**Hand-over after the visit: walking trainer for a mobile rehabilitation service**

The customer brings gait training to clinics and care homes and looks after its own equipment. It wants a powered leg exoskeleton for adults relearning to walk, who use crutches with a helper behind them. It would take about 30 a year.

- **Wearer:** up to 100 kg, hips up to 370 mm wide, thighs and shanks each 400 to 460 mm between joint centres. Leg length is reset between patients without tools.
- **Motion:** hip, knee and ankle driven on both legs. Hip 90° forward and 15° back, knee straight to 95°, ankle 15° each way. Each joint needs 20 Nm continuously, 50 Nm briefly and 120°/s. The drives assist; they need not lift a patient from a chair.
- **Fitting:** the patient sits on a treatment bench, and each leg of the device must swing at least 20° outward.
- **Supply:** 22.2 V nominal, three hours on a charge. Allow 86 W on average for their programme.
- **Mass:** 17 kg, because staff lift it from the van.
- **Width:** it must walk through an 800 mm doorway.
- **Safety:** after a stop or a loss of supply, a patient standing on two bent legs must not sink. The helper must be able to catch the patient by the device, with the full weight of both. Finger gaps follow ISO 13854, which asks for 25 mm.
- **Surroundings:** indoors, 10 to 30 °C, with sweat and daily wiping with disinfectant.
- **Repair:** by their own technicians, with hand tools and parts they can reorder.

This is a premium product: safety and mass come before price, but they will compare quotes.

We can draw on the usual trades for medical equipment: sheet metal, casting, moulding, machining, tube work, forging, printing, composites, welding, textiles, coating and electronics assembly.

## Design

**What the legs have to carry**

The wearer keeps the balance on crutches, so I am designing an assisting frame. Wearer and device together weigh (100 + 17) × 9.81 = 1,150 N, and I let one leg take all of it. In single stance the device's own weight acts at mid-body, 240 mm from the post above the standing leg: 17 × 9.81 × 0.24 = 40 Nm sideways, which I take for every joint. After a stop, two bent legs share the patient. Half the weight on a 120 mm lever at the knee asks 500 × 0.12 = 60 Nm, with no supply.

**Six equal drives, at the joints**

I first compare linear actuators behind the limbs. On a 50 mm crank that swings through the knee's 95°, the lever shrinks to 50 × cos 47.5° = 34 mm at the ends, so 50 Nm needs 1,480 N, and the actuator sticks out where the patient sits. A rotary drive on the axis gives the same torque everywhere. For its gearing, a three-stage planetary set is cheaper, but 0.25° of play moves the ankle 430 × 0.0044 = 1.9 mm at each reversal and blurs the torque signal. I choose a strain wave set of 160:1 with a flat 100 W motor, 68 by 40 mm.

The motor's 0.22 Nm gives 0.22 × 160 × 0.7 = 25 Nm at the joint. At 10 A, against 4.5 A rated, it gives about 55 Nm, and the current limit keeps it under 57 Nm, within the gear's repeated peak. For speed, 100 W / 0.22 Nm is 455 rad/s at 24 V. That is about 420 at 22.2 V, or 150°/s at the joint, and I limit it to 140.

One crossed roller ring, 60 by 76 by 8 mm, carries each output, so a second bearing does not lengthen the drive. The output arms are 7075 aluminium. At the hip and knee the root is 36 by 10 mm: 40 Nm on 36 × 10² / 6 = 600 mm³ is 67 MPa, before the rise at its corners. The ankle's root is 30 mm wide and sees 80 MPa. Fatigue of both, with the drive's torque added, has to be worked out. Strain gauges sit on each plain root and read the joint's torque. A hardened pin in an arc groove stops each joint, and the controller turns back 3° earlier.

**Standing still without power**

Damping through the motor windings costs almost nothing, but it gives no torque at rest, so a bent knee would fold slowly. A brake on the output would have to hold 60 Nm by itself. On the motor's rear shaft a spring-applied brake of 0.32 Nm and 80 g holds 0.32 × 160 = 51 Nm, and gear friction raises that to about 51 / 0.7 = 73 Nm. I fit it at hips and knees. On this gear a larger one is no gain: at the top of its tolerance this one slips at 0.40 × 160 / 0.7 = 91 Nm, while the nine screws of the gear cup hold about 9 × 6 kN × 0.15 × 12 mm = 97 Nm. The ankles have only the electrical damper and settle on their stops.

The stop button has two contacts. One drops the relays of both legs, the other the enable line of all drives, and either shuts the brakes.

**Leg length by hand**

A plain friction clamp would need 1,150 / 0.15 = 7.7 kN to hold the leg, too much for a hand lever. So a cam lever pushes a cone into one of eleven seats, 10 mm apart, in the inner bar. The seat carries the load by its shape, and the lever only keeps the 45° cone down, with 1,150 N at most. To change length, the lever is unscrewed a few turns by hand. Thigh and shank each run from 380 to 480 mm, and at 480 the 30 by 15 mm inner bar still lies 60 mm deep in the outer bar. Both bars are milled 7075, anodised because they slide.

**Hips, back and helper**

Above each hip a vertical post swivels 24° outward for fitting, and a spring plunger locks it there or straight ahead. Between post and drive sits a pinned rocker on a polyurethane pad, which gives about 13 Nm a degree, so 40 Nm leans the frame by about 3°. A flexing leaf would be simpler, but it would also give in twist.

The two side tubes slide into a square cross beam. Refitting four shoulder screws sets the clear width between the hip pads from 316 to 412 mm. A padded belt, 110 mm above the hip axis, takes the hips' reaction: 2 × 57 / 0.11 = 1,040 N, or 520 N an end.

The helper has two handles of 22 by 3 mm tube in 6061, which rise steeply behind the hip heads. Grips further back would be easier to reach, but at 262 mm behind the hip axis a catch would tip the frame with 1,150 × 0.262 = 300 Nm, against the 2 × 73 that the hip brakes hold. So the middle of each grip stands 100 mm behind that axis, 34 mm behind the hip head, where half of 1,150 N makes 20 Nm. On 753 mm³ that is 26 MPa, against a yield of about 240 for tube that is bent soft and then aged. I keep the wall of 3 mm for pulls to the rear, which have a lever of 126 mm.

**Foot**

Push-off puts 380 N about 150 mm ahead of the ankle, 57 Nm. A 3 mm footplate should not carry that as an overhang, so a spur of the milled foot bracket runs inside the sole to a screw 183 mm ahead of the ankle.

**Thirty a year**

The covers, necks, case, cable guides and small supports come to nineteen nylon shapes, many of them handed. Moulds for thirty sets a year make no sense, so they are sintered in PA12, and painted where they show, with walls of mostly 1.8 mm and threaded inserts. Most loaded metal parts are milled or turned from 7075, which keeps its strength only as wrought stock. The tubes, which have to bend, and less loaded parts are 6061. Cuff shells and footplates are laser-cut and rolled or bent; foam and webbing are cut flat. Motors, gear sets, bearings, brakes, levers, buckles and the battery are bought, so the customer can reorder them.

**Cables past moving joints**

A loop outside the knee would catch on crutches. Instead, the harness winds round the brake under each hip and knee cover as a slack coil 375 mm long, which changes its radius between 28 and 42 mm as the joint turns. It leaves through a slot that spans the joint's range. Each leg has its own 20 A fuse, and each joint its own board.

**Building and opening it**

Each drive is closed on the bench. A leg is then joined from the foot up: slide a module onto the link above, lock its lever, coil and plug in the harness. The hip covers close the leg, and the belt is sewn on at the end. Two screws open a hip cover. Some items are bonded, such as the cable guides and gaiters, so a technician will rather swap a module than strip a drive on site.

**Check against the brief**

- **Mass: missed.** My tally is about 19.9 kg against 17. Motors, gears and bearings alone are 6 × 0.69 = 4.1 kg, the battery is 1.75 and the brakes 0.3. I keep the brakes and report the excess, which raises the sideways moment to 47 Nm and the stress at the arm's root to 78 MPa, or 94 at the ankle. It will grow further, so I ask the customer whether two people may lift it.
- **Running time: met.** 22.2 V × 18 Ah × 0.85 × 0.8 / 86 W = 3.2 h, with reserve and ageing. A pack of 12 Ah would be 0.45 kg lighter and its case 22 mm flatter, but with a reserve it would last only 2.6 h even when new. At 2 A the pack charges overnight, in about ten hours.
- **Torque:** peak not shown. The 55 Nm against 50 rests on a gear efficiency of 0.7, and at 0.64 the margin is gone. It has to be measured at 10 °C, and a shortfall needs a stronger motor. Continuous 25 Nm is the drive's rating; the covers have no vents, so heat at 30 °C is to be tested.
- **Speed:** met at nominal voltage, 140°/s; to be tested on an emptying pack.
- **Motion: met** inside the controller's limits: hip 95° and 17°, knee 0 to 107°, ankle 17° each way. Fitting swing is 24°.
- **Fit: met.** Links 380 to 480 mm; 380 mm between the pads for 370 mm hips.
- **Doorway: met.** 664 mm over the hip covers at that setting, 696 at the widest.
- **Holding without power: missed.** 73 Nm against 60, but only 51 without the gear's friction. The 60 Nm belong to knees bent by about 29°, as 0.48 m × sin 14.5° = 0.12 m. On two legs bent deeper, as in sitting down, the patient can sink even with stronger brakes; how to hold them there has to be worked out. Hips and knees need 60 / 160 = 0.38 Nm from even the weakest brake alone, and for that larger gear sets, housings, covers and inner bars, which have to be worked out. One deeply bent leg alone can slip the brake, so the controller keeps the knee of a lone leg within 10°: 1,180 N × 0.48 m × sin 5° = 49 Nm, against 51, a margin that the brake's tolerance can use up until the stronger ones are in. The ankles have no brake and can tip to their stops, so crutches or the helper must keep the balance. They need brakes too, about 0.2 kg, and a way for the brakes' wires past the leads from the foot. There is no release lever: the helper resets the stop and lowers the device under power, or supports the patient and opens the straps. A hand release must let the joints down slowly, and has to be designed. The model that follows has neither the stronger brakes, nor those at the ankles, nor the hand release, nor a hold for deeper bends, and no patient may use the device without them.
- **Catching by the handles: to be tested.** The tubes bear a steady lift with a margin of 9, which leaves room for the jerk of a catch. The lift also tips the frame about the hips, with 1,180 × 0.1 = 118 Nm. The hip brakes hold 2 × 73 = 146 Nm, but only 2 × 51 = 102 without the gears' friction; belt and back pad must then press the rest into the patient. The stronger brakes hold 2 × 60 = 120 Nm without friction, which a device over 22 kg would exceed, so they must be sized for the final mass and tested at it; elbow room is to be tried.
- **Finger gaps:** 26.7 mm remain between hip block and thigh at full flexion, as the hip's stop is at 98°. At 100° it would be 25.1, which paint could use up. The painted parts must still be measured. Behind the knee the rigid corner is cut back and filled with foam. The cable slots, 9.5 mm at the hip and 11.5 at the knee, need a probe test.
- **Disinfectant on paint, foam and webbing:** to be tested. The output arms, clamp rings and foot brackets are bare 7075, which sweat can pit; they must be anodised, which isn't in the model yet.
- **Repair:** met for modules with hand tools, not for every bonded part. Those come as spares ready joined, but the gaiters loose, to be taped in once the harness is through.
- **Price:** not costed; the made and bought parts have to be priced before the customer can compare.

One more weak spot: a fall that slips a strong brake puts 91 / 0.163 = 560 N on a cuff. That could twist an inner bar for good at full length. The bar needs a stronger section, still to be worked out, and the bars are inspected after every fall.

design.py (build123d, millimetres) builds the pieces and their assembly, and ends with product, the parts list, where each made piece names the folder of its shop programs. Its other words: bodies: what moves as one, the first standing still; joins: how the copies of a body hold; joints: a tree, each at 0 in the pose drawn; stops: copies that meet at the end of a range; couples: gears, screws, belts and cables; cables: drawn only; order: each copy with the way it comes from, and how far; show: about six seconds of the product at work; bends: pressed aside as the other moves; carries: the load of its use; yearly: how many are made in a year; spec: the ratings, loads, sizes and flows of such a product; drives: what moves each axis; balances: it walks, flies, swims or balances. Part 1 of 4:

FILE: design.py
import functools
import math

from build123d import *


# Leg pieces are drawn about their joint: Z outboard along the axis from the leg's datum plane, which lies in the output arms; X up the limb.
# ---- Axes and pose. Side 1 is the wearer's left.
SIDES = (1, -1)
LINK = 430                      # thigh and shank, axis to axis
LINK_TRAVEL = 50                # each way
ANKLE_H = 115
SWIVEL_Y, SWIVEL_Z = 240, 40    # hip swivel from the middle, and from the leg's datum plane
HIP_RANGE, KNEE_RANGE, ANKLE_RANGE = (-20, 98), (-3, 110), (-20, 20)
SIDE_FLEX, SWIVEL_RANGE = 10, 24
SIDE_MOMENT, PEAK_TORQUE = 40, 57       # Nm: the device's own weight in single stance, and each drive's peak
POSE = {1: dict(swivel=SWIVEL_RANGE, hip=94, knee=94, ankle=0), -1: dict(swivel=SWIVEL_RANGE, hip=92, knee=107, ankle=15)}
HIP_H = max(ANKLE_H + LINK * (math.cos(math.radians(p["hip"])) + math.cos(math.radians(p["knee"] - p["hip"]))) for p in POSE.values())

# ---- Shop sizes
LEAD = 0.5                      # lead-in chamfer
SLIP = 0.04                     # off a pilot's diameter
PRESS = 0.02                    # off the reamed hole of a pressed pin
PITCH = {3: 0.5, 4: 0.7, 5: 0.8, 6: 1.0}
CLEAR = {3: 3.4, 4: 4.5, 5: 5.5, 6: 6.6}
THREAD_DEPTH = {3: 11, 4: 10, 5: 12, 6: 14}     # blind threads
SUNK = 2.24                     # an ISO 10642 head, in diameters
DOWEL_D, DOWEL_SLIP, INSERT_D, INSERT_L = 4, 4.03, 4, 4
TUBE_PLAY, JOURNAL_PLAY, RING_PLAY = 0.1, 0.06, 0.1

# ---- Drive, the same at all six joints
ARM_D, ARM_Z, ARM_TOP, ARM_RECESS, ARM_PCD = 94, -2, 8, 2, 40
FLANGE_D, FLANGE_BORE, FLANGE_WEB, RACE_D, FLANGE_FLAT = 50, 30, 8, 64, 24
RING_THREAD, RING_PITCH, THREAD_Z, SPANNER_D, SPANNER_PCD = 52, 1, 13.5, 3, 58      # the inner ring is the bearing's lock nut
ARM_HOLE, ARM_HUB_R, ARM_FLOOR, ARM_POCKET_END, FLANGE_HOLE, FLANGE_HOLE_L = 24, 27.5, 1.5, 108, 7, 15       # lightening
FLANGE_TROUGH, PLATE_TROUGH = (34, 52, 23.5), (50, 64, 53.5)        # lightening: a ring pocket's two diameters and its floor
SCALLOP_W, SCALLOP_ARC, SCALLOP_Z = 12, 56, 47                      # lightening
RING_Z, RING_BORE, RING_PCD, RING_GAP = 14, 71, 84, 0.3     # the gap lets the screws squeeze a bearing of any width in its tolerance
RING_DOWEL_D, RING_DOWEL_SLIP, RING_DOWEL_AT, KEY_D, KEY_AT = 3, 3.03, 180, 4, 100
BEARING_Z, BEARING_BORE, BEARING_D, BEARING_W = 19, 60, 76, 8       # slim crossed roller ring 6008
CUP_Z, CUP_D, CUP_BOSS_D, CUP_BOSS_T, CUP_BORE, CUP_PCD, WASHER_T = 31, 50.8, 32, 2, 16, 24, 1.5
GEAR_Z, GEAR_D, GEAR_W, GEAR_PCD, RATIO = 39, 70, 6, 62, 160        # cup, ring and cam have the faces of strain wave set CSD-20-160-2A
CAM_PCD, CAM_BORE, CAM_WEB = 26, 20, 5
HUB_D, HUB_T, HUB_L, HUB_Z, HUB_NOSE_D, HUB_NECK_D, SET_SCREW_Z = 34, 3, 8, 34.5, 15, 12, 37
HOUSING_Z, HOUSING_D, BARREL_Z, BARREL_D, HOUSING_TOP, LOBE_D = 20, 90, 30, 76, 52, 10
WALL_Z = GEAR_Z + GEAR_W
LUG_Z, LUG_T, LUG_W, LUG_END, LUG_FILLET = 28, 8, 54, 88, 2
BAR_SLOT_X, BRACKET_SLOT_X = 68, 78     # the narrow outer bar stays whole between the lug's far screws
PLATE_D, PLATE_T, PLATE_PCD, SPIGOT_D, SPIGOT_L, PLATE_POCKET, PLATE_EAR = 73, 4, 80, 54, 5, 47, 9
ORING_D, ORING_CORD, ORING_GROOVE = 51.5, 1.5, 2
MOTOR_Z = HOUSING_TOP + PLATE_T
MOTOR_D, MOTOR_L, MOTOR_PILOT, MOTOR_PCD, SHAFT_D, SHAFT_FLAT = 68, 40, 28, 38, 8, 3.5
POT_X, POT_BUSH, POT_PITCH, POT_SHAFT, POT_H = 62.8, 8, 0.75, 4, 12         # the centre distance of a belt 270 long
POT_SCREW_X, POT_PLATE_T, BELT_TAKE_UP, PULLEY_HOLE = 67.5, 1.5, 0.7, 14
POT_Z, POT_SCREWS = LUG_Z + LUG_T + POT_PLATE_T, [(POT_SCREW_X, y) for y in (-22, 22)]
GUARD_R, GUARD_T, GUARD_EAR_T, GUARD_TOP = 35, 1.2, 2, MOTOR_Z + MOTOR_L + 3
MOTOR_NOTCH, MOTOR_NOTCH_Z = (22, 44, -14, 14), MOTOR_Z + 9     # for the tab with the motor's leads
WRAP_R, WRAP_Z, BEND_R = 41.5, 64, 18       # clips grip the incoming harness at the motor's sides; the least radius where it lies still
RISER_X, RISER_Z = 41, 86.5                 # the outgoing harness climbs through a clip beside the motor, and on to the slack coil
COIL_R, COIL_Z, COIL_L = (34, 40), (120.5, 119, 112, 112, 110), 375     # the coil's radius at its ends, its heights along it, and its length
PULLEY_D, PULLEY_W, POT_PULLEY_D, BELT_Z, BELT_W, BELT_T = 60.6, 5, 27.5, 9, 4, 0.8
TOOTH_D, TOOTH_DEPTH = 1.2, 0.75        # grooves for a 2GT belt
PULLEY_TEETH, POT_TEETH = 96, 44        # 2 mm pitch; the hip's 118 degrees turn the potentiometer by 257
STOP_D, STOP_R, STOP_AT, STOP_Z, GROOVE_W, GROOVE_DEPTH = 6, 42, 120, 9, 6.4, 4.5      # so placed, the grooves end clear of the arm's root
BOARD_X, BOARD_L, BOARD_W, BOARD_T, STANDOFF_L, STANDOFF_STUD = 45, 76, 54, 1.6, 22, 6
BOARD_Z = LUG_Z + LUG_T + STANDOFF_L
LUG_SCREWS = [(x, y) for x in (55, 80) for y in (-13, 13)]
LUG_DOWELS = [(68, -15), (68, 15)]
STANDOFFS = [(x, y) for x in (51, 83) for y in (-23, 23)]
BUS_PLUGS, BOARD_NOTCH = [(69, -14), (69, -4.5)], (-19, 0.5)      # in and out: the headers' faces stand at the edge, over a notch for their plugs
SIGNAL_PLUGS, MOTOR_PLUG = [(61.5, -23), (73, -23)], (54, 12)
BUS_PLUG_L, BUS_PLUG_Z, PHASE_PLUG, PHASE_PITCH = 10, 7, (11.8, 8.5, 16), 3.96
SMALL_PLUGS = {"torque": (115, -15), "foot": (115, -5.5), "angle": (115, 3.5), "hall": (115, 14), "brake": (99.5, 22)}
BOARD_CORNER, BOARD_HOLE, VOLTS = 2, 3.2, 22.2
PEG_D, PEG_X, BUS_PIN_D, BUS_PINS = 3, 8.6, 1.8, (15.9, 21.4)      # peg and pins of header Mega-Fit 76825-0002, from its face

# ---- Power-off brake on the motor's rear shaft, at the joints that carry the wearer
BRAKED, STUB_L = ("hip", "knee"), 7
BRAKE_D, BRAKE_L, BRAKE_PCD, BRAKE_THREAD, BRAKE_HUB_D, BRAKE_DISC_D = 39, 14, 33, 6, 12, 29
BRAKE_Z = MOTOR_Z + MOTOR_L + 1
ROOF_Z, ROOF_T, ROOF_HOLE, LEAD_SLOT_W = BRAKE_Z + BRAKE_L, 1.5, 25, 7      # the brake hangs from the roof of its carrier's turret
CARRIER_WALL, CARRIER_PLAY, CARRIER_PILOT_L, CARRIER_VENT_D, CARRIER_VENT_R = 1, 0.05, 4, 8, 28
DECK_Z, SKIRT_D, TURRET_D = BRAKE_Z + GUARD_T, 2 * (GUARD_R + CARRIER_WALL), BRAKE_D + 2 * CARRIER_WALL
GUIDE_GAP, GUIDE_W, COIL_POST_R = 0.2, 6, 25.5

# ---- Telescopic links
TONGUE_X, TONGUE_END = -60, -104
ROOT_W, ROOT_FLARE, ROOT_FILLET, ROOT_TAPER = 36, 16, 4, (-63, -73)     # where the tongue leaves the disc
RELIEF_X, RELIEF_Z, RELIEF_R = -74, 2, 3     # beyond the first screws the bar carries the load
BAR_Z, BAR_W, BAR_T, BAR_END, BAR_PLAY = 22, 30, 15, -282, 0.1
BAR_POCKET_X, BAR_POCKET_W, BAR_WEB, STUD_SLOT = -120, 13, 4, 6.4   # the pocket just takes the sleeve, as its walls bear the cuff's twist
TAIL_WINDOW_X, TAIL_WINDOW_W = -250, 20     # beyond the last seat the bar always lies in the T-slot
TEE_W, TEE_T, SEAT_PITCH = 26, 5, 10    # the T-slot's mouth and undercut, and the steps of length
BAR_SCREWS = [(x, y) for x in (-68, -96) for y in (-8, 8)]
BAR_DOWELS = [(-82, -10), (-82, 10)]
BAR_LIGHTENING = (-82, 12)      # place and diameter
NECK_SCREWS = [(-112, -8), (-112, 8)]
GAUGE_X, GAUGE_Y = {"hip": -52, "knee": -52, "ankle": -46}, (-13, -9, 9, 13)      # under resin on the root's plain face, away from the wearer
OUTER_X, OUTER_END, OUTER_Z, OUTER_TOP, OUTER_W, CHANNEL_X = 48, 258, 15, 30, 38, 89
OUTER_WINDOWS, WINDOW_W, SEAT_FILLET, MOUTH_CORNER, TEE_CORNER = [(98, 120), (136, 190)], 22, 4, 9, 12
CLAMP_X, SLEEVE_D, SLEEVE_L = 238, 12, 43
SLEEVE_CONE, LEVER_TURNS, STUD_INSERT, STUD_INSERT_PITCH = 2.5, 3, 10, 1.25
CUFF_SCREWS = [(128, 0), (198, 0)]
CUFF_X = (CUFF_SCREWS[0][0] + CUFF_SCREWS[1][0]) / 2

# ---- Covers. Rows: x, half width, outer face, edge radius
WALL, COVER_Z, BULB_R, BULB_TOP, BULB_EDGE = 1.8, 10, 50, 132, 28
COVER_ROWS = [(0, BULB_R, BULB_TOP, BULB_EDGE), (20, 48, BULB_TOP, 30), (35, 45, 124, 30), (50, 42, 110, 27), (68, 40, 93, 21),
              (90, 38, 80, 16), (120, 37, 72, 12), (170, 36, 67, 9), (225, 36, 66, 8), (255, 36, 66, 8)]
COVER_END, COVER_SECTIONS = COVER_ROWS[-1][0], 52
NECK_ROWS = [(-252, 29, 60, 7), (-125, 29, 60, 7), (-100, 30, 63, 9), (-80, 33, 69, 12), (-62, 37, 78, 15), (-55.5, 38.5, 81.5, 16)]
NECK_Z, NECK_GAP, HOOD_Z, HOOD_END = 16, 41, ARM_Z - 3, -152
MOUTH_X, VISOR_W = NECK_ROWS[-2][0], 32     # beyond the mouth only a visor goes on, to under 8 from the bulb, which no finger enters
BUMPER_AT, BUMPER_TURN, BUMPER_L, BUMPER_T, BUMPER_TOP = (-85, -32), 11, 27, 15, (64, 77)       # soft corner behind the knee
LID_Z, LID_STEP, OPENING_W = 5, 75, 58
LID_SCREWS = [(x, y) for x in (130, 216) for y in (-31.5, 31.5)]
LID_BAR_SCREWS, PLINTH_Z = [(92, 0), (215, 0)], -4.5
LEVER_SEAT_W, LEVER_SEAT_T = 26, 2
WINDOW_TOP, WINDOW_ANGLE, GAITER_T, GAITER_H = 66.5, 48, 1, 48
GAITER_Z = HOUSING_Z + GAITER_H / 2
CABLE_SLOT, CABLE_D, GLAND_D, GLAND_PITCH, GLAND_NUT_T = 11.5, 6, 20, 1.5, 5
# The slots by which cables leave the bulbs lie in front of the neck over the joint's whole range
KNEE_WAY, HIP_WAY, HIP_SLOT, HIP_SLIT = (180 - WINDOW_ANGLE, 182 + KNEE_RANGE[1]), (182 - HIP_RANGE[1], 213 - HIP_RANGE[0]), 9.5, 200
LEAD_HOLE = (-14, 42)
FOOT_BIGHT = (10, 0.7)      # how far the foot's leads stand off the ankle bulb with the toes fully up, and more for each degree down
MOUTH_CLIP, MOUTH_TURN, MOUTH_SLOPE = (-60, 6, 69), 39, 13      # it holds the harness on a tangent to its coil
LOOP_CLIPS, LOOP_Y, LOOP_Z = (-122, -230), 19, (52, 44)         # the cable's rolling loop in the neck
BADGE_D, BADGE_T = 40, 1
PAD_D, PAD_T, ANKLE_PAD_T = 92, 8, 4

# ---- Hip block. Outline: up, forward
BLOCK_TOP, BLOCK_REAR = 85, 100
BLOCK_THROAT = 29.5     # keeps 25 between block and neck at full flexion, as ISO 13854 asks for fingers
BLOCK_OUTLINE = [(0, BLOCK_THROAT), (62, BLOCK_THROAT), (80, 48), (119, 48), (135, 4), (117, -BLOCK_REAR), (38, -BLOCK_REAR), (0, -48)]
BLOCK_SCREWS, BLOCK_CABLE = [(106, -78), (56, -54)], (72, 66)
GUSSET_H, GUSSET_L, GUSSET_T = 14, 12, 4      # between the bulb and the block's face
FLEX_X, FLEX_PIN_D, FLEX_PIN_L, FLEX_PLAY, CHEEK, FORK_W = 114, 10, 55, 0.04, 11, 36      # side flex hinge
FLEX_BUSH_D, FLEX_BUSH_L, FLEX_BUSH_FLANGE = 12, 9, 1           # flanged bush ISO 3547
ROCKER, BRACKET_END, POST_OPENING = 17, 135, 60                 # from that pin to the stop faces
BUFFER_L, BUFFER_W, BUFFER_T, BUFFER_SEAT, BUFFER_ROOM, BUFFER_FLOOR = 40, 25, 12, 8, 1.5, 6
POST_X, COLLAR_X, COLLAR_W, POST_TOP, POST_T = 91, 129, 58, 140, 28
JOURNAL_D, JOURNAL_ROOT, BUSH_D, BUSH_FLANGE = 22, 2, 25, 1.5
HIP_LID_SCREWS = [(82, -22), (82, 22)]
SWIVEL_PIN_R, SWIVEL_PIN_D, SWIVEL_GROOVE, SWIVEL_GROOVE_DEPTH = 23, 6, 6.4, 5.5
LOCK_D, LOCK_HOLE, LOCK_THREAD, LOCK_PITCH, LOCK_LIFT = 6, 6.15, 12, 1.5, 6           # index plunger

# ---- Lumbar frame: X rearward and Z up from the middle of the hip axis
HEAD_Z = POST_TOP + BUSH_FLANGE
HEAD_H, HEAD_R, HEAD_END, HEAD_W, SOCKET_X, ANCHOR_X, HEAD_FRONT = 30, 17, 66, 56, 30, -24, -30
TUBE_Z = HEAD_Z + HEAD_H / 2
SIDE_D, SIDE_WALL, SIDE_Y, SIDE_BEND, SIDE_END = 25, 2.5, -13, 60, 45
HANDLE_D, HANDLE_WALL, HANDLE_Y, HANDLE_BEND = 22, 3, 14, 50        # the two handles bear 9 times wearer and device
HANDLE_PATH = [40, (HANDLE_BEND, 106), 150]                     # the middle of the grip stands 100 behind the hip axis
GRIP_D, GRIP_L, KNOB_D, KNOB_SOCKET = 36, 126, 42, 22
CROSS_BOLTS = (39, 58)
CAP_D, CAP_T = 29, 3
BEAM_X, BEAM, BEAM_WALL, BEAM_R, BEAM_L = 157, 1.125 * IN, 1.6, 3, 240      # the side bars just slide in it
BEAM_EDGE = 0.4                                                 # breaks the sawn ends outside, and leads the side bars in
WIDTH_STEP, BEAM_BOLTS = 16, (73, 105)
CLOSE_HOLE, SHOULDER_L, SPACER_T = 8, 35, 3                     # reamed for shoulder screws ISO 7379
BACK_W, BACK_V, BACK_T, BACK_PAD_T = 230, (-96, 102), 4, 20     # from the sacrum to the loins
BACK_HOLLOWS, BACK_FLOOR = [(66, 18, 96), (108, 33, 69), (100, -90, -62)], 1.5      # half width, from and to: where the plate carries no load
DEPTH_PAD, DEPTH_PAD_V, DEPTH_PADS = (160, 140, 10), -26, 2     # they bring the back to 120, 110 or 100 behind the hip axis
CASE_W, CASE_WALL, CASE_GAP, DUCT_W, DUCT_D = 204, 2, 15, 26, 47        # two boxes astride the beam, and a duct over it
CASE_TOP, CASE_D, CASE_BOTTOM, PACK_D = 101, 60, -95, 76        # the controller's box and the battery's
CASE_SCREWS = [(u, v) for u in (-108, 108) for v in (-82, -30, 22, 88)]
CASE_HOLE = 3.6                                                 # ISO 273 coarse: it takes up the sintered case's scatter from corner to corner
VENTS, VENT_W, VENT_L = [u for u in range(-88, 89, 8) if u % 72], 2.5, 56       # between the battery's ribs
BATTERY, BATTERY_V, BATTERY_Z = (196, 74, 68), -55, 2
MAIN_L, MAIN_W, MAIN_V, MAIN_STANDOFF = 156, 70, 56, 6
MAIN_HOLES = [(u, v) for u in (-73, 73) for v in (-30, 30)]
LEG_PLUGS, LEG_SIGNALS, BRAKE_RESISTOR, FUSE_X, FUSE_PEG = [(-MAIN_L / 2, -14), (MAIN_L / 2, -14)], [(-73, 1), (73, 1)], (89, 84), 14, 2.4
MAIN_PLUGS = {"battery": (0, -25), "switch": (-58, 29), "stop": (-45, 29), "charge": (-32, 29), "brake": (64, 15)}
STOP_U, SWITCH_U, JACK_U, PANEL_W = 0, -55, 55, 40              # controls on top of the case

# ---- Webbing. A sewn loop has a lap for its box stitch; a strap that is adjusted turns back round the bar of a ladder lock.
WEB_T, LAP, SEAM, LOCK_BAR = 1.5, 75, 0.1, 3
WAIST_W, STRAP_W, TIP_L, TIP_T = 50, 25, 55, 1
WAIST_H = 110                                                   # above the hip axis: the belt lies under the iliac crest
WAIST_U, WAIST_V, WAIST_BAR, WAIST_SLOT, WAIST_LOOP, WAIST_SPLAY = 129, WAIST_H - TUBE_Z, 8, 6, 4.5, 21       # the belt's ears on the back plate
WING_X, WING_L, WING_W, WING_T = 25, 270, 100, 8                # the girdle's pads reach round to the iliac spines
BUCKLE_BELT_L, SMALL_LOOP, ANCHOR, ANCHOR_T = 300, 3, 26, 2
FOLD_X, FOLD_R, WAIST_SLOPE = 240, 4, 52
WAIST_PATH = [FOLD_X + 50, (20, WAIST_SLOPE + 15), 50, (105, 75), 194]
TAIL_SWING, TAIL_SLOPE = 72, 42
TAIL_PATH = [120, (80, TAIL_SLOPE - 90), 130, (LOCK_BAR / 2, -180), 70]

# ---- Cuffs: the shell's outer radius, thickness, height at root and tips and half of its wrap; the straps' heights and width,
# the angle from the link round the front to the buckle, and the front and rear tails.
# Drawn on a calf of 390 and a thigh of 510 girth; the tails let out to 530 and 690, and pull in on any thinner leg.
SHIN_CUFF = dict(r=70, t=2, h=150, tip=150, wrap=78, straps=(-52, 52), w=25, buckle=150, tails=(60, 160))
THIGH_CUFF = dict(r=90, t=3, h=96, tip=52, wrap=68, straps=(0,), w=38, buckle=120, tails=(60, 200))
SHELL_Z, CUFF_PAD_T, PAD_MARGIN, PAD_LIP, NOTCH_W, NOTCH_AT = -8, 6, 22, 10, 62, 44
STITCH_D, STITCH_INSET = 0.8, 5      # the seam round each pad's edge
FILLER_T, FILLER_H, FILLER_WRAP = 14, 46, 70        # fills the lower band, where the shank is thin
RIVET_AT, RIVET_HOLE, STRAP_FROM, BUCKLE_BAR, STRAP_FLAT, STRAP_END = (28, 45), 4.2, 19, 20, 2, 15
SADDLE_W, SADDLE_T, SADDLE_HOLE = 38, 12, 11

# ---- Sandal: X forward, Y outboard from the leg's datum plane, Z up from the floor
TREAD_T, SOLE_T, FOOTPLATE_T, INSOLE_T = 4, 10, 3, 2
FOOTPLATE_Z = TREAD_T + SOLE_T
FOOT_OUT, FOOT_IN, HEEL_X, TOE_X = 8, -110, -65, 205
FOOT_OUTLINE = [(HEEL_X, FOOT_OUT, 44), (TOE_X, FOOT_OUT, 62), (TOE_X, FOOT_IN, 48), (HEEL_X, FOOT_IN, 60)]
FOOT_MID = (FOOT_OUT + FOOT_IN) / 2
RAIL_X, RAIL_END, RAIL_T, RAIL_TOP, LEDGE_Y, UPRIGHT_TOP = -20, 100, 8, 25, -10, 63
FINGER_X, FINGER_W, FINGER_Y = 13, 18, -40      # the ledge reaches in under the heel
SPUR_W, LEDGE_END = 12, 140                     # from its end a spur slants in under the toes, where the sandal pushes off
SPUR_ROOT, SPUR_TIP = (131, -2), (183, FINGER_Y + SPUR_W / 2)
FOOT_SCREWS = [(x, SPUR_ROOT[1]) for x in (-10, 72, SPUR_ROOT[0])] + [(FINGER_X, FINGER_Y + 7), SPUR_TIP]
ANKLE_SCREWS, ANKLE_TONGUE, HEIGHT_SLOT = (-62, -77), -93, 4
LIP_H, LIP_Z, LIP_PLAY = 4, (27, 59), 0.06
SPARE_HOLES = (26, 44, 62)
SWITCH_X, SWITCH_D = (-15, 158), 26
FOOT_WINDOWS = [(66, 44)]                                       # place and length
TREAD_WINDOWS = [(18, 126, -94, -58), (28, 116, -44, -16)]      # under the arch, clear of the ledge, the switches and their leads
INSOLE_HOLE, PIVOT_WASHER_T = (-30, -85), 1.2
BINDING_LEAN, BINDING_W, BINDING_T, TAB_W, TAB_Z, TAB_BEND = 28, 20, 2.5, 20, 34, 8
TOE_BINDING = dict(x=95, rise=27, outer_z=18)
INSTEP_BINDING = dict(x=27, rise=49, outer_z=36)
TAB_Y = FOOT_IN - TAB_BEND - FOOTPLATE_T
HEEL_H, HEEL_W, HEEL_T = 84, 76, 6
HEEL_SCREWS = [(-53, -58), (-53, -34)]


# ---------------------------------------------------------------- features
def polar(r, angle):
    return r * math.cos(math.radians(angle)), r * math.sin(math.radians(angle))


def circle_of(pcd, count, start=0):
    return [polar(pcd / 2, start + 360 * k / count) for k in range(count)]


ARM_SCREWS, RING_SCREWS = circle_of(ARM_PCD, 6), circle_of(RING_PCD, 6, 15)
CUP_SCREWS, GEAR_SCREWS = circle_of(CUP_PCD, 9), circle_of(GEAR_PCD, 12)
CAM_SCREWS, MOTOR_SCREWS, PLATE_SCREWS = circle_of(CAM_PCD, 4, 45), circle_of(MOTOR_PCD, 3, 60), circle_of(PLATE_PCD, 4, 45)
FLANGE_HOLES, GUARD_SCREWS = circle_of(ARM_PCD, 6, 90)[1:], [polar(PLATE_PCD / 2, side * 110) for side in SIDES]
BRAKE_SCREWS, CARRIER_VENTS = circle_of(BRAKE_PCD, 3, 60), circle_of(2 * CARRIER_VENT_R, 12)[2:-1]
LOCK_HOLES = [polar(SWIVEL_PIN_R, side * SWIVEL_RANGE / 2) for side in SIDES]
SPANNER_HOLES, TOOTH_SPOTS = circle_of(SPANNER_PCD, 4), circle_of(PULLEY_D - 2 * TOOTH_DEPTH + TOOTH_D, PULLEY_TEETH)
LENGTH_SEATS = [(CLAMP_X - LINK + x, 0) for x in range(-LINK_TRAVEL, LINK_TRAVEL + 1, SEAT_PITCH)]
# The clamp ring goes on its dowel in one place for each way of flexing, and only the right one lets the cover's key into its notch.
RING_TURNS = {turn: (turn - 1) * STOP_AT for turn in SIDES}
RING_DOWEL = [polar(RING_PCD / 2, RING_DOWEL_AT)]
RING_HOLES = [polar(RING_PCD / 2, RING_DOWEL_AT - by) for by in RING_TURNS.values()]
RING_NOTCHES = [polar(ARM_D / 2 + 0.3, turn * KEY_AT - by) for turn, by in RING_TURNS.items()]
CENTRE = [(0, 0)]


def boss(d, z0, z1, spots=CENTRE, on=Plane.XY, mode=Mode.ADD):
    with Locations(*[on.location * Pos(x, y, (z0 + z1) / 2) for x, y in spots]):
        Cylinder(d / 2, abs(z1 - z0), mode=mode)


def bore(d, z0, z1, spots=CENTRE, on=Plane.XY):
    boss(d, z0, z1, spots, on, Mode.SUBTRACT)


def block(x0, x1, y0, y1, z0, z1, mode=Mode.ADD):
    with Locations(((x0 + x1) / 2, (y0 + y1) / 2, (z0 + z1) / 2)):
        Box(abs(x1 - x0), abs(y1 - y0), abs(z1 - z0), mode=mode)


def pad(sketch, z0, z1, on=Plane.XY, mode=Mode.ADD):
    extrude(on.offset(z0) * sketch, z1 - z0, dir=on.z_dir, mode=mode)


def pocket(sketch, z0, z1, on=Plane.XY):
    pad(sketch, z0, z1, on, Mode.SUBTRACT)


def tapped_blind(d, z, into, spots):
    """A blind thread from the face at z, with its tap drill three pitches deeper; into: 1 if the metal lies above it."""
    bore(d, z, z + into * THREAD_DEPTH[d], spots)
    bore(d - PITCH[d], z, z + into * (THREAD_DEPTH[d] + 3 * PITCH[d]), spots)


def countersink(top_d, hole_d, z, into, spots=CENTRE):
    """A 90 degree cone in the face at z; into: 1 if the metal lies above it."""
    with Locations(*[Pos(x, y, z) * Rot(0 if into > 0 else 180, 0, 0) for x, y in spots]):
        Cone(top_d / 2, hole_d / 2 - 0.2, (top_d - hole_d) / 2 + 0.2, align=(Align.CENTER, Align.CENTER, Align.MIN), mode=Mode.SUBTRACT)


def outline(corners):
    """A polygon of corners (x, y) or (x, y, radius)."""
    area = sum(a[0] * b[1] - b[0] * a[1] for a, b in zip(corners, corners[1:] + corners[:1]))
    with BuildSketch() as sketch:
        Polygon(*[c[:2] for c in corners][::1 if area > 0 else -1], align=None)
        for x, y, r in (c for c in corners if len(c) == 3):
            fillet(sketch.vertices().sort_by_distance((x, y, 0))[0], r)
    return sketch.sketch


def rounded(x0, x1, y0, y1, r):
    return outline([(x0, y0, r), (x1, y0, r), (x1, y1, r), (x0, y1, r)])


def slot(a, b, width):
    with BuildSketch() as sketch:
        SlotCenterPoint((Vector(a) + Vector(b)) / 2, b, width)
    return sketch.sketch


def trough(inside, outside, floor, top):
    """A ring pocket about Z."""
    turned([(inside, floor), (outside, floor), (outside, top), (inside, top)], Mode.SUBTRACT)


def stop_groove(radius, width, pin_d, a0, a1):
    """An arc slot whose ends meet the pin when this stands at a0 and a1."""
    short = math.degrees((width - pin_d) / 2 / radius)
    a0, a1 = min(a0, a1) + short, max(a0, a1) - short
    with BuildSketch() as sketch:
        add(sector(radius - width / 2, radius + width / 2, a0, a1))
        with Locations(polar(radius, a0), polar(radius, a1)):
            Circle(width / 2)
    return sketch.sketch


def sector(r0, r1, a0, a1):
    a0, a1 = min(a0, a1), max(a0, a1)
    with BuildSketch() as sketch:
        with BuildLine():
            ThreePointArc(polar(r1, a0), polar(r1, (a0 + a1) / 2), polar(r1, a1))
            Line(polar(r1, a1), polar(r0, a1))
            ThreePointArc(polar(r0, a1), polar(r0, (a0 + a1) / 2), polar(r0, a0))
            Line(polar(r0, a0), polar(r1, a0))
        make_face()
    return sketch.sketch


def turned(profile, mode=Mode.ADD):
    """Revolves corners (diameter, z) or (diameter, z, radius) about Z."""
    revolve(Plane.XZ * outline([(c[0] / 2, *c[1:]) for c in profile]), Axis.Z, mode=mode)


def track(steps, aside=0):
    """Edges from the origin along X: a number is a straight, (radius, angle) a bend to the left."""
    here, heading, edges = Vector(0, aside), 0, []
    for step in steps:
        if isinstance(step, tuple):
            r, angle = step
            chord = 2 * (r - math.copysign(1, angle) * aside) * math.sin(math.radians(abs(angle) / 2))
            there = here + Vector(polar(chord, heading + angle / 2))
            edges.append(Edge.make_tangent_arc(here, polar(1, heading), there))
            heading += angle
        else:
            there = here + Vector(polar(step, heading))
            edges.append(Edge.make_line(here, there))
        here = there
    return edges


def ribbon(steps, thickness):
    """The section of a strip that lies on the left of a track."""
    under, over = track(steps), track(steps, thickness)
    return Face(Wire([*under, Edge.make_line(under[-1] @ 1, over[-1] @ 1), *over, Edge.make_line(over[0] @ 0, under[0] @ 0)]))


def rolled(flat, inner_r, thickness):
    """A blank rolled about Z: its X runs round the middle of the wall, its Y along the axis, and its cut edges stay radial."""
    mid, box = inner_r + thickness / 2, flat.bounding_box()

    def laid(edge, r):
        spot = lambda t: Vector(*polar(r, math.degrees((edge @ t).X / mid)), (edge @ t).Y)
        if edge.geom_type != GeomType.LINE or abs((edge % 0).X * (edge % 0).Y) > 0.01:
            return Edge.make_spline([spot(i / 16) for i in range(17 - edge.is_closed)], periodic=edge.is_closed, parameters=list(range(17)))
        return Edge.make_line(spot(0), spot(1)) if abs((edge % 0).X) < 0.5 else Edge.make_three_point_arc(spot(0), spot(0.5), spot(1))

    section = sector(inner_r, inner_r + thickness, math.degrees(box.min.X / mid) - 3, math.degrees(box.max.X / mid) + 3)
    wall = Solid.extrude(section.face().moved(Pos(0, 0, box.min.Y - 2)), (0, 0, box.size.Y + 4))
    for wire in flat.wires():
        knife = Shell([Face.make_surface_from_curves(laid(e, inner_r - 1), laid(e, inner_r + thickness + 1)) for e in wire.edges()])
        wall = max(wall.split(knife, Keep.ALL), key=lambda piece: piece.volume)
    return wall


def faired(rows, count):
    """Rows at even steps on curves through the given ones that start level and never overshoot."""
    rates = [[(v - u) / (b[0] - a[0]) for u, v in zip(a, b)] for a, b in zip(rows, rows[1:])]
    slopes = [[1, 0, 0, 0], *([2 * p * q / (p + q) if p * q > 0 else 0 for p, q in zip(a, b)] for a, b in zip(rates, rates[1:])), rates[-1]]
    for i in range(count):
        x = rows[0][0] + (rows[-1][0] - rows[0][0]) * i / (count - 1)
        k = min(sum(r[0] <= x for r in rows) - 1, len(rows) - 2)
        h = rows[k + 1][0] - rows[k][0]
        t = (x - rows[k][0]) / h
        yield [(1 + 2 * t) * (1 - t) ** 2 * a + t * (1 - t) ** 2 * h * p + t * t * (3 - 2 * t) * b + t * t * (t - 1) * h * q
               for a, b, p, q in zip(rows[k], rows[k + 1], slopes[k], slopes[k + 1])]


def lofted(rows, floor, wall, count):
    """A body along X through rows, flat at floor; with wall, the room inside it."""
    rows, sections = list(faired(rows, count)), []
    for k, (x, w, top, r) in enumerate(rows):
        a, b = rows[max(k - 1, 0)], rows[min(k + 1, count - 1)]
        w, top, r, low = w - wall, top - wall * math.hypot(1, (b[2] - a[2]) / (b[0] - a[0])), r - wall, floor + wall
        corners = [(x, w, low), (x, w, top - r), (x, w - r, top), (x, r - w, top), (x, -w, top - r), (x, -w, low)]
        sections.append(Wire([Edge.make_line(*corners[0:2]), Edge.make_tangent_arc(corners[1], (0, 0, 1), corners[2]), Edge.make_line(*corners[2:4]),
                              Edge.make_tangent_arc(corners[3], (0, -1, 0), corners[4]), Edge.make_line(*corners[4:6]), Edge.make_line(corners[5], corners[0])]))
    return Solid.make_loft(sections)


def bulb(wall=0, arc=360):
    """The drum over a drive, or its half beyond the axis; with wall, the room inside it."""
    section = outline([(0, COVER_Z + wall), (BULB_R - wall, COVER_Z + wall), (BULB_R - wall, BULB_TOP - wall, BULB_EDGE - wall), (0, BULB_TOP - wall)])
    return Solid.revolve((Plane.YZ * section).face(), arc, Axis.Z)


def other_hand(part):
    with BuildPart() as piece:
        mirror(part, Plane.XZ)
    return piece.part


# ---------------------------------------------------------------- covers
def cable_way(angles, width):
    top = WINDOW_TOP + CABLE_SLOT
    pocket(sector(BULB_R - 8, BULB_R + 8, *angles), top - width, top)


def cap_seat():
    floor = BULB_TOP - BADGE_T
    boss(BADGE_D + 2, floor - WALL, floor + 0.2)
    bore(BADGE_D + 0.4, floor, BULB_TOP + 2)


def ring_key(turn):
    boss(KEY_D, RING_Z, HOUSING_Z - 1, [polar(ARM_D / 2 + 0.4, turn * KEY_AT)])


def cable_clip(root):
    """An open clip along Y, bell-mouthed at both ends, into which a harness snaps from +X with its plugs on."""
    grip_r = CABLE_D / 2 - 0.1
    throat = outline([(0, -3), (grip_r + 0.7, -3), (grip_r, -1.5, 3), (grip_r, 1.5, 3), (grip_r + 0.7, 3), (0, 3)])
    with BuildPart() as clip:
        block(-root, 3.2, -3, 3, -4.4, 4.4)
        revolve(throat, Axis.Y, mode=Mode.SUBTRACT)
        block(0, 4, -3, 3, -2.6, 2.6, Mode.SUBTRACT)
    return clip.part


@functools.cache
def link_cover():
    with BuildPart() as cover:
        add(lofted(COVER_ROWS, COVER_Z, 0, COVER_SECTIONS) - lofted(COVER_ROWS, COVER_Z, WALL, COVER_SECTIONS))
        add(bulb(0, 180) - bulb(WALL, 180))
        bore(ARM_D + 0.6, COVER_Z - 1, COVER_Z + WALL + 1)
        block(0, COVER_END + 1, -OPENING_W / 2, OPENING_W / 2, COVER_Z - 1, COVER_Z + WALL + 1, Mode.SUBTRACT)
        boss(8, COVER_Z, NECK_Z - 0.5, LID_SCREWS)
        bore(INSERT_D, COVER_Z, NECK_Z, LID_SCREWS)
        half = polar(BULB_R, WINDOW_ANGLE)[1]
        pocket(rounded(-half, half, 0, WINDOW_TOP + 0.5, 3), -BULB_R - 1, -20, Plane.YZ)      # shows the clamp ring and its dowel
        cap_seat()
        seat, face = LEVER_SEAT_W / 2, COVER_ROWS[-1][2]
        pad(rounded(CLAMP_X - seat, CLAMP_X + seat, -seat, seat, 2), face - 1, face + LEVER_SEAT_T)
        bore(SLEEVE_D + 0.6, 55, 75, [(CLAMP_X, 0)])
    return cover.part


@functools.cache
def make_thigh_cover_left():
    with BuildPart() as cover:
        add(link_cover())
        cable_way(KNEE_WAY, CABLE_SLOT)
        ring_key(1)
    return cover.part


def make_thigh_cover_right():
    return other_hand(make_thigh_cover_left())


@functools.cache
def make_shank_cover_left():
    with BuildPart() as cover:
        add(link_cover())
        x, z = LEAD_HOLE
        pocket(slot((x - 3, z), (x + 3, z), 8), BULB_R - 10, BULB_R + 1, Plane.XZ)      # the leads from the foot slip in by the slit
        block(x - 4, x - 1, -BULB_R - 1, 10 - BULB_R, 0, z, Mode.SUBTRACT)
        ring_key(-1)
    return cover.part


def make_shank_cover_right():
    return other_hand(make_shank_cover_left())


def make_link_lid():
    half, nose = COVER_ROWS[-1][1], OPENING_W / 2 + 2
    plan = lambda w: outline([(30 - w, w - nose), (LID_STEP + w, w - nose), (LID_STEP + w, w - half, 2), (COVER_END - w, w - half, 2),
                              (COVER_END - w, half - w, 2), (LID_STEP + w, half - w, 2), (LID_STEP + w, nose - w), (30 - w, nose - w)])
    x, y = CUFF_SCREWS[1][0] - CUFF_X + SADDLE_T / 2 + 1, SADDLE_W / 2 + 1
    plinth = lambda w: rounded(CUFF_X - x - w, CUFF_X + x + w, -y - w, y + w, 2 + w)
    with BuildPart() as lid:
        pad(plan(0), LID_Z, COVER_Z)
        chamfer(lid.edges().group_by(Axis.Z)[0], 0.8)
        pocket(plan(WALL), LID_Z + WALL, COVER_Z)
        bore(ARM_D + 2, LID_Z, COVER_Z)
        notch = NECK_GAP / 2 + WALL + 1     # takes the neck's hood at the shortest setting
        pocket(rounded(LINK - LINK_TRAVEL + HOOD_END - 1, COVER_END + 10, -notch, notch, 4), LID_Z, COVER_Z)
        boss(8, LID_Z + 1, COVER_Z, LID_SCREWS)
        pad(plinth(WALL), PLINTH_Z, LID_Z + WALL)       # the cuff's saddles pass through it to the bar
        pocket(plinth(0), PLINTH_Z, COVER_Z)
        boss(10, LID_Z + 1, OUTER_Z, LID_BAR_SCREWS)
        bore(CLEAR[4], LID_Z, OUTER_Z, LID_BAR_SCREWS)
        countersink(SUNK * 4, CLEAR[4], LID_Z, 1, LID_BAR_SCREWS)
        bore(CLEAR[3], LID_Z, COVER_Z, LID_SCREWS)
        countersink(SUNK * 3, CLEAR[3], LID_Z, 1, LID_SCREWS)
    return lid.part


@functools.cache
def make_thigh_neck_right():
    """For a joint that flexes toward -Y."""
    top, half = MOUTH_X, NECK_GAP / 2
    with BuildPart() as hood:
        pad(rounded(HOOD_END, top + 20, -half - WALL, half + WALL, 8), HOOD_Z, NECK_Z + 1)
        fillet(hood.edges().group_by(Axis.Z)[0], 5)
        block(top, top + 21, -40, 40, HOOD_Z - 1, 30, Mode.SUBTRACT)
    with BuildPart() as neck:
        add(lofted(NECK_ROWS, NECK_Z, 0, 20) - lofted(NECK_ROWS, NECK_Z, WALL, 20))
        for side in SIDES:
            block(top, 0, side * VISOR_W / 2, side * BULB_R, 0, BULB_TOP, Mode.SUBTRACT)
        block(top, 0, -BULB_R, BULB_R, 0, WINDOW_TOP, Mode.SUBTRACT)
        add(hood.part)
        pocket(rounded(-half + 2, half - 2, HOOD_Z + WALL, 25, 2.5), HOOD_END + 4, top + 1, Plane.YZ)
        block(NECK_ROWS[0][0] - 1, top + 1, -half, half, COVER_Z + 1, NECK_Z + 5, Mode.SUBTRACT)       # the outer bar runs here
        boss(9, BAR_Z + BAR_T, NECK_ROWS[1][2] - 0.5, NECK_SCREWS)
        bore(INSERT_D, BAR_Z + BAR_T, BAR_Z + BAR_T + 7, NECK_SCREWS)
        bore(7, HOOD_Z - 1, 1, NECK_SCREWS)
        hung = Plane((0, 0, 0), x_dir=(0, 0, -1), z_dir=(0, 1, 0)).location
        add(Pos(MOUTH_CLIP) * Rot(0, 0, MOUTH_TURN) * Rot(0, -MOUTH_SLOPE, 0) * hung * cable_clip(14) & lofted(NECK_ROWS, NECK_Z, WALL / 2, 20))
        with Locations(*[Pos(x, side * LOOP_Y, LOOP_Z[0]) * hung for x in LOOP_CLIPS for side in SIDES]):
            add(cable_clip(7))
        reach = LINK_TRAVEL + 10
        pocket(rounded(CLAMP_X - LINK - reach, CLAMP_X - LINK + reach + 8, -8, 8, 2), 50, 70)
    return neck.part


def make_thigh_neck_left():
    return other_hand(make_thigh_neck_right())


def bumper_place(side):
    """X toward the knee from the bumper's seat, Y from its outer face into the left neck."""
    return Pos(BUMPER_AT[0], side * BUMPER_AT[1], 0) * Rot(0, 0, -side * BUMPER_TURN)


@functools.cache
def make_shank_neck_left():
    """Its rear corner is cut back to stay 25 from the thigh cover at the stop, as ISO 13854 asks for fingers."""
    corner = Plane(bumper_place(1))
    with BuildPart() as seat:
        pad(outline([(-WALL, -10), (1, -10), (1, BUMPER_T), (-WALL, BUMPER_T)]), 0, BULB_TOP, corner)
        add(lofted(NECK_ROWS, NECK_Z, WALL / 2, 20), mode=Mode.INTERSECT)
    with BuildPart() as neck:
        add(make_thigh_neck_right())
        add(seat.part)
        pocket(outline([(0, -10), (BUMPER_L, -10), (BUMPER_L, BUMPER_T), (0, BUMPER_T)]), HOOD_Z, BULB_TOP, corner)
        heel = corner.from_local_coords((0, BUMPER_T))
        block(heel.X, 0, -BULB_R, heel.Y, HOOD_Z, NECK_Z + 5, Mode.SUBTRACT)
    return neck.part


def make_shank_neck_right():
    return other_hand(make_shank_neck_left())


def make_knee_bumper():
    """Soft foam in place of that corner: it fills the gap that closes behind the knee, and gives way to a finger."""
    return plate(outline([(0, ARM_Z, 3), (BUMPER_L, ARM_Z, 3), (BUMPER_L, BUMPER_TOP[1], 2), (0, BUMPER_TOP[0], 2)]), BUMPER_T)


def block_plan(inset=0):
    with BuildSketch() as plan:
        add(outline([(*c, 6) for c in BLOCK_OUTLINE]))
        if inset:
            offset(amount=-inset)
    return plan.sketch

@functools.cache
def make_hip_cover_left():
    with BuildPart() as cover:
        pad(block_plan(), COVER_Z, BLOCK_TOP)
        fillet(cover.edges().group_by(Axis.Z)[-1], 3)
        add(bulb())
        pad(outline([(BULB_R - 1, BLOCK_TOP - 1), (BULB_R + GUSSET_H, BLOCK_TOP - 1), (BULB_R - 1, BLOCK_TOP + GUSSET_L)]), -GUSSET_T / 2, GUSSET_T / 2, Plane.XZ)
        pocket(block_plan(WALL), COVER_Z, BLOCK_TOP - WALL)
        add(bulb(WALL), mode=Mode.SUBTRACT)
        bore(ARM_D + 0.6, COVER_Z, COVER_Z + WALL + 1)
        block(FLEX_X, POST_TOP + 5, -POST_OPENING / 2, POST_OPENING / 2, COVER_Z, SWIVEL_Z + ROCKER + 2, Mode.SUBTRACT)     # the swivel post leans here
        boss(10, BLOCK_TOP - 6, BLOCK_TOP - 1, BLOCK_SCREWS)
        bore(CLEAR[3], BLOCK_TOP - 6, BLOCK_TOP, BLOCK_SCREWS)
        bore(GLAND_D + 0.3, BLOCK_REAR - 10, BLOCK_REAR + 1, [BLOCK_CABLE], Plane.XZ)
        cable_way(HIP_WAY, HIP_SLOT)
        pocket(slot(polar(BULB_R - 8, HIP_SLIT), polar(BULB_R + 8, HIP_SLIT), CABLE_D + 1), COVER_Z, WINDOW_TOP + CABLE_D)      # slips over the harness
        ring_key(-1)
        cap_seat()
    return cover.part


def make_hip_cover_right():
    return other_hand(make_hip_cover_left())


@functools.cache
def make_hip_lid_left():
    with BuildSketch() as lip:
        add(block_plan())
        add(block_plan(WALL), mode=Mode.SUBTRACT)
        add(rounded(FLEX_X, POST_TOP, 0.5 - POST_OPENING / 2, POST_OPENING / 2 - 0.5, 1), mode=Mode.INTERSECT)
    with BuildPart() as lid:
        pad(block_plan(), LID_Z, COVER_Z)
        pocket(block_plan(WALL), LID_Z + WALL, COVER_Z)
        bore(ARM_D + 2, LID_Z, COVER_Z)
        pad(lip.sketch, COVER_Z, OUTER_Z - 0.5)       # shuts the post's opening against fingers
        pocket(buffer_back(0.5), BUFFER_Z - BUFFER_FLOOR - 0.5, OUTER_Z)
        boss(10, LID_Z + 1, BLOCK_TOP - 6, BLOCK_SCREWS)
        bore(INSERT_D, BLOCK_TOP - 12, BLOCK_TOP - 6, BLOCK_SCREWS)
        boss(10, LID_Z + 1, OUTER_Z, HIP_LID_SCREWS)
        bore(CLEAR[4], LID_Z, LUG_Z, HIP_LID_SCREWS)
        countersink(SUNK * 4, CLEAR[4], LID_Z, 1, HIP_LID_SCREWS)
    return lid.part


def make_hip_lid_right():
    return other_hand(make_hip_lid_left())


def disc(d, thickness, hole=0):
    with BuildPart() as piece:
        boss(d, 0, thickness)
        if hole:
            bore(hole, 0, thickness)
    return piece.part


def plate(flat, thickness):
    with BuildPart() as piece:
        pad(flat, 0, thickness)
    return piece.part


def make_cap_disc():
    return disc(BADGE_D, BADGE_T)


def make_joint_pad():
    return disc(PAD_D, PAD_T)


def make_ankle_pad():
    return disc(PAD_D, ANKLE_PAD_T)


GAITER_R, GAITER_ANGLE = BULB_R - WALL - GAITER_T, WINDOW_ANGLE + 14


def make_gaiter():
    with BuildPart() as gaiter:
        pad(sector(GAITER_R, GAITER_R + GAITER_T, -GAITER_ANGLE, GAITER_ANGLE), -GAITER_H / 2, GAITER_H / 2)
    return gaiter.part


# ---------------------------------------------------------------- drive
def housing_plan(barrel_d, lobes, lug):
    with BuildSketch() as plan:
        Circle(barrel_d / 2)
        if lobes:
            with Locations(*PLATE_SCREWS):
                Circle(LOBE_D / 2)
        if lug:
            add(rounded(0, LUG_END, -LUG_W / 2, LUG_W / 2, 4))
        offset(amount=6)
        offset(amount=-6)       # leaves R6 in every inside corner for the cutter
    return plan.sketch


def housing_scallops():
    """Between the lobes, over the gear's seat."""
    return [stop_groove(PLATE_PCD / 2, SCALLOP_W, SCALLOP_W, a - SCALLOP_ARC / 2, a + SCALLOP_ARC / 2) for a in range(0, 360, 90)]


def lug_slot(end):
    """Between the rows of screws: it takes the potentiometer's nut and its pulley's hub, and saves mass."""
    return slot((POT_X, 0), (end, 0), PULLEY_HOLE)


def make_joint_housing():
    """The lug carries the leg's sideways moment at every step, so its root has a radius."""
    reach = 2 * (LUG_END + LUG_W)
    with BuildPart() as housing:
        turned([(0, HOUSING_Z), (HOUSING_D, HOUSING_Z), (HOUSING_D, LUG_Z, LUG_FILLET), (reach, LUG_Z), (reach, BARREL_Z), (0, BARREL_Z)])
        pad(housing_plan(HOUSING_D, False, True), HOUSING_Z, BARREL_Z, mode=Mode.INTERSECT)
        pad(housing_plan(BARREL_D, True, True), BARREL_Z, LUG_Z + LUG_T)
        pad(housing_plan(BARREL_D, True, False), LUG_Z + LUG_T, HOUSING_TOP)
        for scallop in housing_scallops():
            pocket(scallop, SCALLOP_Z, HOUSING_TOP)
        bore(BEARING_D, HOUSING_Z, BEARING_Z + BEARING_W)       # H7, as are the next two, all bored in one set-up
        bore(GEAR_D, HOUSING_Z, WALL_Z)
        bore(SPIGOT_D, HOUSING_Z, HOUSING_TOP)
        countersink(BEARING_D + 2 * LEAD, BEARING_D, HOUSING_Z, 1)
        countersink(GEAR_D + 2 * LEAD, GEAR_D, BEARING_Z + BEARING_W, 1)
        countersink(SPIGOT_D + 2 * LEAD, SPIGOT_D, HOUSING_TOP, -1)
        tapped_blind(3, HOUSING_Z, 1, RING_SCREWS)
        bore(RING_DOWEL_D - PRESS, HOUSING_Z, BARREL_Z, RING_DOWEL)
        bore(3, WALL_Z, HOUSING_TOP, GEAR_SCREWS)
        tapped_blind(4, HOUSING_TOP, -1, PLATE_SCREWS)
        for d, spots in ((CLEAR[6], LUG_SCREWS), (DOWEL_D - PRESS, LUG_DOWELS), (3, STANDOFFS + POT_SCREWS)):
            bore(d, LUG_Z, LUG_Z + LUG_T, spots)
        pocket(lug_slot(LUG_END), LUG_Z, LUG_Z + LUG_T)
    return housing.part


FLANGE_Z, SHOULDER_Z = ARM_TOP - ARM_RECESS, BEARING_Z + BEARING_W
FLANGE_OUTSIDE = [(FLANGE_D - SLIP - 2 * LEAD, FLANGE_Z), (FLANGE_D - SLIP, FLANGE_Z + LEAD), (FLANGE_D - SLIP, THREAD_Z), (RING_THREAD - 2 * LEAD, THREAD_Z),
                  (RING_THREAD, THREAD_Z + LEAD), (RING_THREAD, BEARING_Z + 1),
                  (BEARING_BORE - 2 * LEAD, BEARING_Z + 1), (BEARING_BORE, BEARING_Z + 1 + LEAD), (BEARING_BORE, SHOULDER_Z), (RACE_D, SHOULDER_Z), (RACE_D, SHOULDER_Z + 2)]
FLANGE_NOSE = [(CUP_BOSS_D, SHOULDER_Z + 2), (CUP_BOSS_D, CUP_Z), (CUP_BORE - SLIP, CUP_Z), (CUP_BORE - SLIP, CUP_Z + 2.5), (CUP_BORE - SLIP - 2 * LEAD, CUP_Z + 3)]


def make_output_flange():
    with BuildPart() as flange:
        turned([(0, FLANGE_Z), *FLANGE_OUTSIDE, *FLANGE_NOSE, (0, FLANGE_NOSE[-1][1])])
        bore(FLANGE_BORE, FLANGE_Z, CUP_Z - FLANGE_WEB)
        trough(*FLANGE_TROUGH, CUP_Z)
        bore(4, FLANGE_Z, CUP_Z, CUP_SCREWS)
        tapped_blind(5, FLANGE_Z, 1, ARM_SCREWS)
        bore(FLANGE_HOLE, FLANGE_Z, FLANGE_Z + FLANGE_HOLE_L, FLANGE_HOLES)
        block(-10, 10, FLANGE_FLAT, FLANGE_D, FLANGE_Z, THREAD_Z, Mode.SUBTRACT)        # drives the pulley
    return flange.part


def make_inner_ring():
    """Screwed home on the bearing with a pin spanner and thread locker, so that the arm seats on the flange alone."""
    mouth = RING_THREAD + 2 * LEAD
    with BuildPart() as ring:
        turned([(RING_THREAD, RING_Z), (RACE_D, RING_Z), (RACE_D, BEARING_Z), (mouth, BEARING_Z), (RING_THREAD, BEARING_Z - LEAD)])
        bore(SPANNER_D, RING_Z, BEARING_Z, SPANNER_HOLES)
    return ring.part


def pulley_bore():
    with BuildSketch() as hole:
        Circle(FLANGE_D / 2)
        with Locations((0, FLANGE_FLAT + SLIP)):
            Rectangle(FLANGE_D, FLANGE_D, align=(Align.CENTER, Align.MIN), mode=Mode.SUBTRACT)
    return hole.sketch


def make_joint_pulley():
    low = THREAD_Z - PULLEY_W
    with BuildPart() as pulley:
        boss(PULLEY_D, low, THREAD_Z)
        bore(TOOTH_D, low, THREAD_Z, TOOTH_SPOTS)
        pocket(pulley_bore(), low, THREAD_Z)
    return pulley.part


def ring_relief():
    """All of the ring's inboard face but the boss that backs the stop pin."""
    return stop_groove((ARM_D + RING_BORE) / 4, 16, 16, STOP_AT + 20, STOP_AT + 340)


def make_clamp_ring():
    top = HOUSING_Z - RING_GAP
    with BuildPart() as ring:
        turned([(RING_BORE, STOP_Z), (ARM_D, STOP_Z), (ARM_D, top - LEAD), (ARM_D - 2 * LEAD, top),
                (BEARING_D + RING_PLAY, top), (BEARING_D + RING_PLAY, BEARING_Z), (RING_BORE, BEARING_Z)])
        pocket(ring_relief(), STOP_Z, RING_Z)
        for d, spots in ((CLEAR[3], RING_SCREWS), (RING_DOWEL_SLIP, RING_HOLES), (KEY_D + 1, RING_NOTCHES)):
            bore(d, RING_Z, top, spots)
        bore(STOP_D - PRESS, STOP_Z, top, [polar(STOP_R, STOP_AT)])
    return ring.part


def make_sensor_bracket():
    """Its slots set the belt's tension."""
    with BuildPart() as bracket:
        pad(rounded(POT_SCREW_X - 5, POT_SCREW_X + 5, 1 - LUG_W / 2, LUG_W / 2 - 1, 3), 0, POT_PLATE_T)
        boss(18, 0, POT_PLATE_T, [(POT_X, 0)])
        bore(POT_BUSH + 0.2, 0, POT_PLATE_T, [(POT_X, 0)])
        for x, y in POT_SCREWS:
            pocket(slot((x - BELT_TAKE_UP, y), (x + BELT_TAKE_UP, y), CLEAR[3]), 0, POT_PLATE_T)
    return bracket.part


def wrap_clips():
    for side in SIDES:
        add(Rot(0, 0, side * 90) * Pos(WRAP_R, 0, WRAP_Z) * cable_clip(5.7))


def motor_tab_notch():
    return rounded(*MOTOR_NOTCH, 4)


def make_rotor_guard():
    """Keeps the cables off the ankle's spinning rotor and its rear shaft."""
    outside, stub_d, stub_top = 2 * (GUARD_R + GUARD_T), SHAFT_D + 2, BRAKE_Z + STUB_L
    with BuildPart() as guard:
        turned([(0, MOTOR_Z), (outside, MOTOR_Z), (outside, GUARD_TOP, 2.5), (0, GUARD_TOP)])
        boss(stub_d + 2 * GUARD_T, MOTOR_Z, stub_top + GUARD_T)
        for x, y in GUARD_SCREWS:
            pad(slot((x, y), (x / 2, y / 2), 8), MOTOR_Z, MOTOR_Z + GUARD_EAR_T)
        wrap_clips()
        turned([(0, MOTOR_Z), (2 * GUARD_R, MOTOR_Z), (2 * GUARD_R, GUARD_TOP - GUARD_T, 1.3), (0, GUARD_TOP - GUARD_T)], Mode.SUBTRACT)
        bore(stub_d, MOTOR_Z, stub_top)
        pocket(motor_tab_notch(), MOTOR_Z, MOTOR_NOTCH_Z)
        bore(4, GUARD_TOP - GUARD_T, GUARD_TOP, [(x, y) for x, y in circle_of(18, 6) + circle_of(34, 12) + circle_of(52, 18) if abs(y) > 7])      # vents
        bore(CLEAR[3], MOTOR_Z, MOTOR_Z + GUARD_EAR_T, GUARD_SCREWS)
    return guard.part


CARRIER_TOP, PILOT_D, BRAKE_SEAT_D = ROOF_Z + ROOF_T, MOTOR_D + CARRIER_PLAY, BRAKE_D + CARRIER_PLAY
CARRIER_OUTSIDE = [(TURRET_D - 2 * LEAD, CARRIER_TOP), (TURRET_D, CARRIER_TOP - LEAD), (TURRET_D, DECK_Z), (SKIRT_D - 2 * LEAD, DECK_Z), (SKIRT_D, DECK_Z - LEAD),
                   (SKIRT_D, MOTOR_Z + GUARD_EAR_T)]
CARRIER_PILOT = [(PILOT_D + 2 * LEAD, MOTOR_Z), (PILOT_D, MOTOR_Z + LEAD)]
CARRIER_RELIEF = [(PILOT_D, MOTOR_Z + CARRIER_PILOT_L), (2 * GUARD_R, MOTOR_Z + CARRIER_PILOT_L), (2 * GUARD_R, BRAKE_Z)]
CARRIER_SEAT = [(BRAKE_SEAT_D + 2 * LEAD, BRAKE_Z), (BRAKE_SEAT_D, BRAKE_Z + LEAD), (BRAKE_SEAT_D, ROOF_Z), (ROOF_HOLE, ROOF_Z)]


def carrier_foot():
    with BuildSketch() as plan:
        Circle(SKIRT_D / 2)
        with Locations(*GUARD_SCREWS):
            Circle(PLATE_EAR / 2)
        offset(amount=6)
        offset(amount=-6)
    return plan.sketch


def brake_lead_slot():
    return slot((BRAKE_D / 2 - 1, 0), (TURRET_D / 2 + 1, 0), LEAD_SLOT_W)


def make_brake_carrier():
    """Centred on the motor's flange, it holds the brake true to the rear shaft, takes its torque and heat, and guards the rotor."""
    with BuildPart() as carrier:
        turned([(0, CARRIER_TOP), *CARRIER_OUTSIDE, (0, CARRIER_OUTSIDE[-1][1])])
        pad(carrier_foot(), MOTOR_Z, MOTOR_Z + GUARD_EAR_T)
        turned([(0, MOTOR_Z), *CARRIER_PILOT, *CARRIER_RELIEF, *CARRIER_SEAT, (ROOF_HOLE, CARRIER_TOP), (0, CARRIER_TOP)], Mode.SUBTRACT)
        pocket(motor_tab_notch(), MOTOR_Z, MOTOR_NOTCH_Z)
        pocket(brake_lead_slot(), BRAKE_Z, CARRIER_TOP)
        bore(CARRIER_VENT_D, BRAKE_Z, DECK_Z, CARRIER_VENTS)
        bore(CLEAR[3], ROOF_Z, CARRIER_TOP, BRAKE_SCREWS)
        bore(CLEAR[3], MOTOR_Z, MOTOR_Z + GUARD_EAR_T, GUARD_SCREWS)
    return carrier.part
